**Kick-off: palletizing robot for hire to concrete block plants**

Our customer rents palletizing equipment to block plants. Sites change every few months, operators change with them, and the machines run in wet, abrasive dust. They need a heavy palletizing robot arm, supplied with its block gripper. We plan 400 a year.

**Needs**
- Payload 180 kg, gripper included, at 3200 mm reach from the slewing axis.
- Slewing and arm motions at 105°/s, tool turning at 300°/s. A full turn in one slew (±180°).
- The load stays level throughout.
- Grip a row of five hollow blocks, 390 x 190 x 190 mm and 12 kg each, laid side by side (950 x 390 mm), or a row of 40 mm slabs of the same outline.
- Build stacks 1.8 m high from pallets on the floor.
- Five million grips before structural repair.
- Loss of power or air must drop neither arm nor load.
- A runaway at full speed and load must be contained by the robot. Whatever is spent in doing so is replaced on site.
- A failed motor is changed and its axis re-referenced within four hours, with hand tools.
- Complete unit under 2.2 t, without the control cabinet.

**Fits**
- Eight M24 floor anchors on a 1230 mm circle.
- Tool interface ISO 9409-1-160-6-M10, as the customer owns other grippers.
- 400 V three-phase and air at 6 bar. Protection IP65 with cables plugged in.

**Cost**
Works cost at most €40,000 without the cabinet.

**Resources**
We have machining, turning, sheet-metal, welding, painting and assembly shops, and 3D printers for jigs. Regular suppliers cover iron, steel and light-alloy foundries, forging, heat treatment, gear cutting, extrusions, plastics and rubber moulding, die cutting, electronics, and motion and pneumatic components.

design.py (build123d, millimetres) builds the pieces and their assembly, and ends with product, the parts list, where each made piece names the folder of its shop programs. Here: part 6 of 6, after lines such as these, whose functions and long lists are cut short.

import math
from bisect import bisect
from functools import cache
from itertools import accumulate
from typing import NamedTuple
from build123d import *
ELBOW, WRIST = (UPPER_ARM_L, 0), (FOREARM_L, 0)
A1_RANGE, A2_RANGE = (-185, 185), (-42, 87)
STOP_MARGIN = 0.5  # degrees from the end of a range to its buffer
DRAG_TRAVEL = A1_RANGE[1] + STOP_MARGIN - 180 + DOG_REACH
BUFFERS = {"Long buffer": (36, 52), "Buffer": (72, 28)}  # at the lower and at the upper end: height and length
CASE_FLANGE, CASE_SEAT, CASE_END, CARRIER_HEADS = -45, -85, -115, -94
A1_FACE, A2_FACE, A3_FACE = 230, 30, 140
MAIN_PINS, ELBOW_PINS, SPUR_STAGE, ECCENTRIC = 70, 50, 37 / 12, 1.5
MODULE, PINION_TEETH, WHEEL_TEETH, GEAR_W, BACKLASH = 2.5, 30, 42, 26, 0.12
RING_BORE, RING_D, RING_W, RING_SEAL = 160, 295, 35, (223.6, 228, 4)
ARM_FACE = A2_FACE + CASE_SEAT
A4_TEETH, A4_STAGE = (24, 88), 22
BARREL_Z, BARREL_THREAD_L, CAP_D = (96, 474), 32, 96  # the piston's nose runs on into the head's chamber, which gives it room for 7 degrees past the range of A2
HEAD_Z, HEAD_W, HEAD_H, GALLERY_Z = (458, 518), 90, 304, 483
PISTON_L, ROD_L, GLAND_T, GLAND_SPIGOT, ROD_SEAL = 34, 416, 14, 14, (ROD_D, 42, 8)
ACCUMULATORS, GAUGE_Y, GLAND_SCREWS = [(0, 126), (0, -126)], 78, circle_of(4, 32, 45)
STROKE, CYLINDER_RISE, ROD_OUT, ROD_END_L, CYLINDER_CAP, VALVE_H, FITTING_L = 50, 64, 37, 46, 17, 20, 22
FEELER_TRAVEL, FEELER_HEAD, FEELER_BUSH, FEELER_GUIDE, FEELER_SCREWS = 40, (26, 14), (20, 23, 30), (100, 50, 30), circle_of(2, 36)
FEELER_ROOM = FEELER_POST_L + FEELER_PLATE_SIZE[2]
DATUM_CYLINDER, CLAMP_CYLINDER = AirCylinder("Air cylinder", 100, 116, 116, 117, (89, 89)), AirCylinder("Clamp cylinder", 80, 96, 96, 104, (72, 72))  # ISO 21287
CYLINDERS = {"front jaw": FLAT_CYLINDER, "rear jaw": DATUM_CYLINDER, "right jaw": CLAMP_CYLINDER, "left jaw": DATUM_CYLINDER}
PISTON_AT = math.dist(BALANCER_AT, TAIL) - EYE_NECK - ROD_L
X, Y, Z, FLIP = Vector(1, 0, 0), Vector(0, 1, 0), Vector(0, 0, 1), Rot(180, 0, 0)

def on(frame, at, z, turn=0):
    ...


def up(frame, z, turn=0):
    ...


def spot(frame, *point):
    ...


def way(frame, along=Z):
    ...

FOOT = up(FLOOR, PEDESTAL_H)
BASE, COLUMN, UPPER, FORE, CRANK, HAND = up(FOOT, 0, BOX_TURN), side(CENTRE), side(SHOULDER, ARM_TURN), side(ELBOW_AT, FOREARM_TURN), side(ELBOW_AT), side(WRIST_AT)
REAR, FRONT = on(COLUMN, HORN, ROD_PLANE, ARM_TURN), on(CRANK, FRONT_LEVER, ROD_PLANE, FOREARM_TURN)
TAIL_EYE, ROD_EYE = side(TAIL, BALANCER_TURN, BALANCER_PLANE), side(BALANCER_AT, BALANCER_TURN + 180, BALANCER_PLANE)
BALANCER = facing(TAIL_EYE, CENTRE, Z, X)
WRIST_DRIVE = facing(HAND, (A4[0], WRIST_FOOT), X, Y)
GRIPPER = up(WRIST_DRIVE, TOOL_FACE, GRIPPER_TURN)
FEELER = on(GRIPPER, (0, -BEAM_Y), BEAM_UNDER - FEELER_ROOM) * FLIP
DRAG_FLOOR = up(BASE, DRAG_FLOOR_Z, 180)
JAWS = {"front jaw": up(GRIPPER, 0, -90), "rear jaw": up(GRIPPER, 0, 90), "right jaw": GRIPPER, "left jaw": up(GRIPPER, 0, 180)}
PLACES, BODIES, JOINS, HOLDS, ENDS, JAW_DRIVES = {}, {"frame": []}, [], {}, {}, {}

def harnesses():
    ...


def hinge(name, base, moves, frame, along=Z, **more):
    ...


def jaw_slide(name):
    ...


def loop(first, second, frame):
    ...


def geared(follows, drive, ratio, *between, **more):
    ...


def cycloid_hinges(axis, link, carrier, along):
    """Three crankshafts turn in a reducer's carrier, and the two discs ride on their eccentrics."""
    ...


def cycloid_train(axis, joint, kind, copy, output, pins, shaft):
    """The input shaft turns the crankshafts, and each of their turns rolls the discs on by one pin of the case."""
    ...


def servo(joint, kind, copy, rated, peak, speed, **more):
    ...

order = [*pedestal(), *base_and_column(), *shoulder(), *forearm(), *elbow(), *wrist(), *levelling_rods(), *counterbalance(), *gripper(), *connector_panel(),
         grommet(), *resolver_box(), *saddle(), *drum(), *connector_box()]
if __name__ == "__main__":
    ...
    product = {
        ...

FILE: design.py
        # The ranges are the robot's own; the cell's limits keep the gripper off the floor and the pedestal.
        "joints": [
            hinge("A1", "frame", "column", up(FOOT, A1_FACE + CASE_FLANGE), range=list(A1_RANGE)),
            hinge("drag stop", "frame", "drag stop", DRAG_FLOOR, range=[-DRAG_TRAVEL, DRAG_TRAVEL]),
            hinge("A2", "column", "upper arm", UPPER, -Z, range=list(A2_RANGE), after={"A3": -45}),
            # The range of A3 depends on A2: buffers stop A2 + A3 beyond -90 and 43, and A3 under -78 while A2 is over 83. The widest range is given
            hinge("A3", "upper arm", "forearm", up(FORE, ARM_FACE + RING_W / 2), -Z, range=[-94.5, 85.5]),
            hinge("wrist", "forearm", "wrist", HAND, -Z, range=[-45, 90]),
            hinge("A4", "wrist", "flange", WRIST_DRIVE, range=[-350, 350]),
            hinge("crank", "forearm", "crank", up(CRANK, A3_FACE + CASE_FLANGE), -Z, range=[-45, 90]),
            hinge("rear rod", "column", "rear rod", REAR, -Z, range=list(A2_RANGE)),
            hinge("front rod", "crank", "front rod", FRONT, -Z, range=[-90, 45]),
            hinge("balancer", "column", "balancer", TAIL_EYE, -Z, range=[-25, 1]),
            {"name": "piston", "type": "slide", "on": "balancer", "moves": "piston", "at": spot(BALANCER, 0, 0, PISTON_AT), "axis": way(BALANCER),
             "range": [BARREL_Z[0] + PISTON_L - PISTON_AT, BARREL_Z[1] - PISTON_AT]},
            *cycloid_hinges("A1", "column", PLACES["Reducer carrier"][0], Z),
            *cycloid_hinges("A2", "column", PLACES["Reducer carrier"][1], -Z),
            *cycloid_hinges("A3", "crank", PLACES["Elbow reducer carrier"][0], -Z),
            hinge("A1 rotor", "column", "A1 rotor", PLACES["Main motor rotor"][0]),
            hinge("A2 rotor", "column", "A2 rotor", PLACES["Main motor rotor"][1], -Z),
            hinge("A3 input", "crank", "A3 input", up(CRANK, A3_FACE), -Z),
            hinge("A3 rotor", "crank", "A3 rotor", PLACES["Main motor rotor"][2], -Z),
            hinge("centre gear", "wrist", "centre gear", WRIST_DRIVE),
            hinge("A4 rotor", "wrist", "A4 rotor", PLACES["Wrist motor rotor"][0]),
            *(jaw_slide(name) for name in JAWS),
            {"name": "feeler", "type": "slide", "on": "flange", "moves": "feeler", "at": spot(FEELER), "axis": way(FEELER, -Z), "range": [0, FEELER_TRAVEL]},
        ],
        "loops": [loop("rear rod", "crank", on(REAR, ELBOW, 0)), loop("front rod", "wrist", on(FRONT, WRIST, 0)), loop("piston", "upper arm", ROD_EYE)],
        "stops": [*({"joint": name, "at": at, "between": JAW_DRIVES[name][::-1]} for name in JAWS for at in (0, STROKE)),
                  *({"joint": "drag stop", "at": hand * DRAG_TRAVEL, "between": ["Drag stop-1", f"Drag buffer-{k}"]} for k, hand in ((2, -1), (4, 1))),
                  *({"joint": "A2", "at": end + hand * STOP_MARGIN, "between": ["Upper arm-1", f"{name}-1"]} for name, hand, end in zip(BUFFERS, (-1, 1), A2_RANGE)),
                  {"joint": "feeler", "at": 0, "between": ["Feeler pin-1", "Feeler guide-1"]}, {"joint": "feeler", "at": FEELER_TRAVEL, "between": ["Feeler pin-1", "Beam-2"]}],
        "followers": [{"joint": "drag stop", "between": ["Drag stop-1", "Stop dog-1"], "pushed": True}],
        "springs": [{"copy": "Feeler spring-1", "from": ["flange", spot(FEELER, 0, 0, -FEELER_ROOM)], "to": ["feeler", spot(FEELER, 0, 0, -FEELER_HEAD[1])]}],
        "couples": [
            *cycloid_train("A1", "A1", "Reducer", 1, "carrier", MAIN_PINS, "A1 rotor"),
            *cycloid_train("A2", "A2", "Reducer", 2, "case", MAIN_PINS, "A2 rotor"),
            *cycloid_train("A3", "crank", "Elbow reducer", 1, "carrier", ELBOW_PINS, "A3 input"),
            geared("A3 rotor", "A3 input", -WHEEL_TEETH / PINION_TEETH, "Elbow pinion-1", "Elbow wheel-1"),
            geared("centre gear", "A4", A4_STAGE, "Wrist reducer centre gear-1", "Wrist reducer carrier-1", unit=True),
            geared("A4 rotor", "centre gear", -A4_TEETH[1] / A4_TEETH[0], "Wrist reducer pinion-1", "Wrist reducer centre gear-1", unit=True),
        ],
        "drives": [
            # Rated is the motor's standstill torque times the ratio, at 80 to 85% efficiency. At full speed it lasts for the second of a move, not without end.
            servo("A1", "Main", 1, 5100, 16500, 105),
            # At full reach and payload A2 bears 7.6 kN m, of which the counterbalance takes 6.2. The brake holds 11.4 without it.
            servo("A2", "Main", 2, 5100, 16500, 105),
            # This motor works between crank and forearm, against 4 kN m at most; the rear rod leads its reaction past A2
            servo("A3", "Main", 3, 5000, 16100, 105, **{"with": "A2"}),
            servo("A4", "Wrist", 1, 750, 1900, 300),
            *({"joint": name, "by": JAW_DRIVES[name], "rated": c.force(20), "peak": c.force(), "speed": 50} for name, c in CYLINDERS.items()),
        ],
        # The payload includes the gripper's 109 kg. Its jaws close on a part-layer of up to 70 kg: one row of hollow blocks 390 x 190 x 190, five of up to 14 kg or four of up to 17.5.
        "tools": [{"on": "Tool flange-1", "at": spot(GRIPPER), "payload_kg": 180}],
        # The cabinet (400 V three-phase, main switch and fuses, three 64 A drives and one of 32 A, safety board) stands apart.
        # Its two-channel stop circuit brakes the axes, then cuts the drives and the brakes' 24 V.
        # Motors: 400 V from the drives through X30. A1 to A3 take up to 18 A (15 A over a cycle, 60 A peak) on 4 mm2, and A4 9 A (25 A peak) on 1.5 mm2.
        # Brakes: 24 V, 1 A each, from the cabinet's brake outputs through X30, on two cores of each motor cable.
        # Resolver board: 24 V, 0.3 A through X31, its own fuse and a diode, and the RS-485 link; it makes 3.3 V, 0.1 A, and 15 V, 0.25 A for four bridges that give each resolver 7 V, 50 mA.
        # Resolvers and winding temperature sensors: to J1 to J4 of that board, one 8 x 0.14 cable each. Sine and cosine are divided from 4.95 to 1.39 V peak for its converter.
        # Gripper: two hoses, 6 bar, from the cell's bistable 5/2 valve through the hollow A4 to the manifold. A non-return valve on each cylinder keeps the grip if a hose, the air or the power fails.
        # The gripping air of the front and right jaws passes a regulator, which sets their squeeze.
        # Gripper's switches (open and shut on each cylinder, and the feeler): to the sensor box, which takes 24 V, 0.2 A and its IO-Link line from the cabinet through X32.
        # Earth: the cabinet's lead to the connector plate, 10 mm2 from there to the column, and a core to each motor.
        "harnesses": harnesses(),
        "order": order,
        "show": [
            {"move": {"A2": -4, "A3": 0}, "seconds": 0.7},
            {"move": {name: STROKE if c is DATUM_CYLINDER else 30 for name, c in CYLINDERS.items()}, "seconds": 1.2},
            {"move": {"A2": 40, "A3": -22}, "seconds": 1.2},
            {"move": {"A1": -95, "A4": 90}, "seconds": 1.3},
            {"move": {"A2": 18, "A3": -40}, "seconds": 1},
            {"move": dict.fromkeys(JAWS, 0), "seconds": 1.2},
            {"move": {"A2": 40, "A3": -22}, "seconds": 0.8},
            {"move": {"A1": 0, "A2": 0, "A3": 0, "A4": 0}, "seconds": 1.4},
        ],
        "stands": False,
        "mounted": ["Floor plate-1"],  # by eight M24 anchors, which belong to the floor
        # IP65, with the cables plugged in, holds for the motors, the gear rooms, the board's box and the potted inlets; the connector box only guards their jacketed cables.
        "spec": {"grams": 1800000, "volts": 400, "ip": 65, "mates": [["Tool flange-1", "PCD 160"]],
                 "flows": [{"of": "oil", "bar": 160, "in": spot(BALANCER, 0, 24, BARREL_Z[1] - 5), "out": spot(BALANCER, *at, GALLERY_Z - 8), "bore": 8} for at in ACCUMULATORS]},
    }
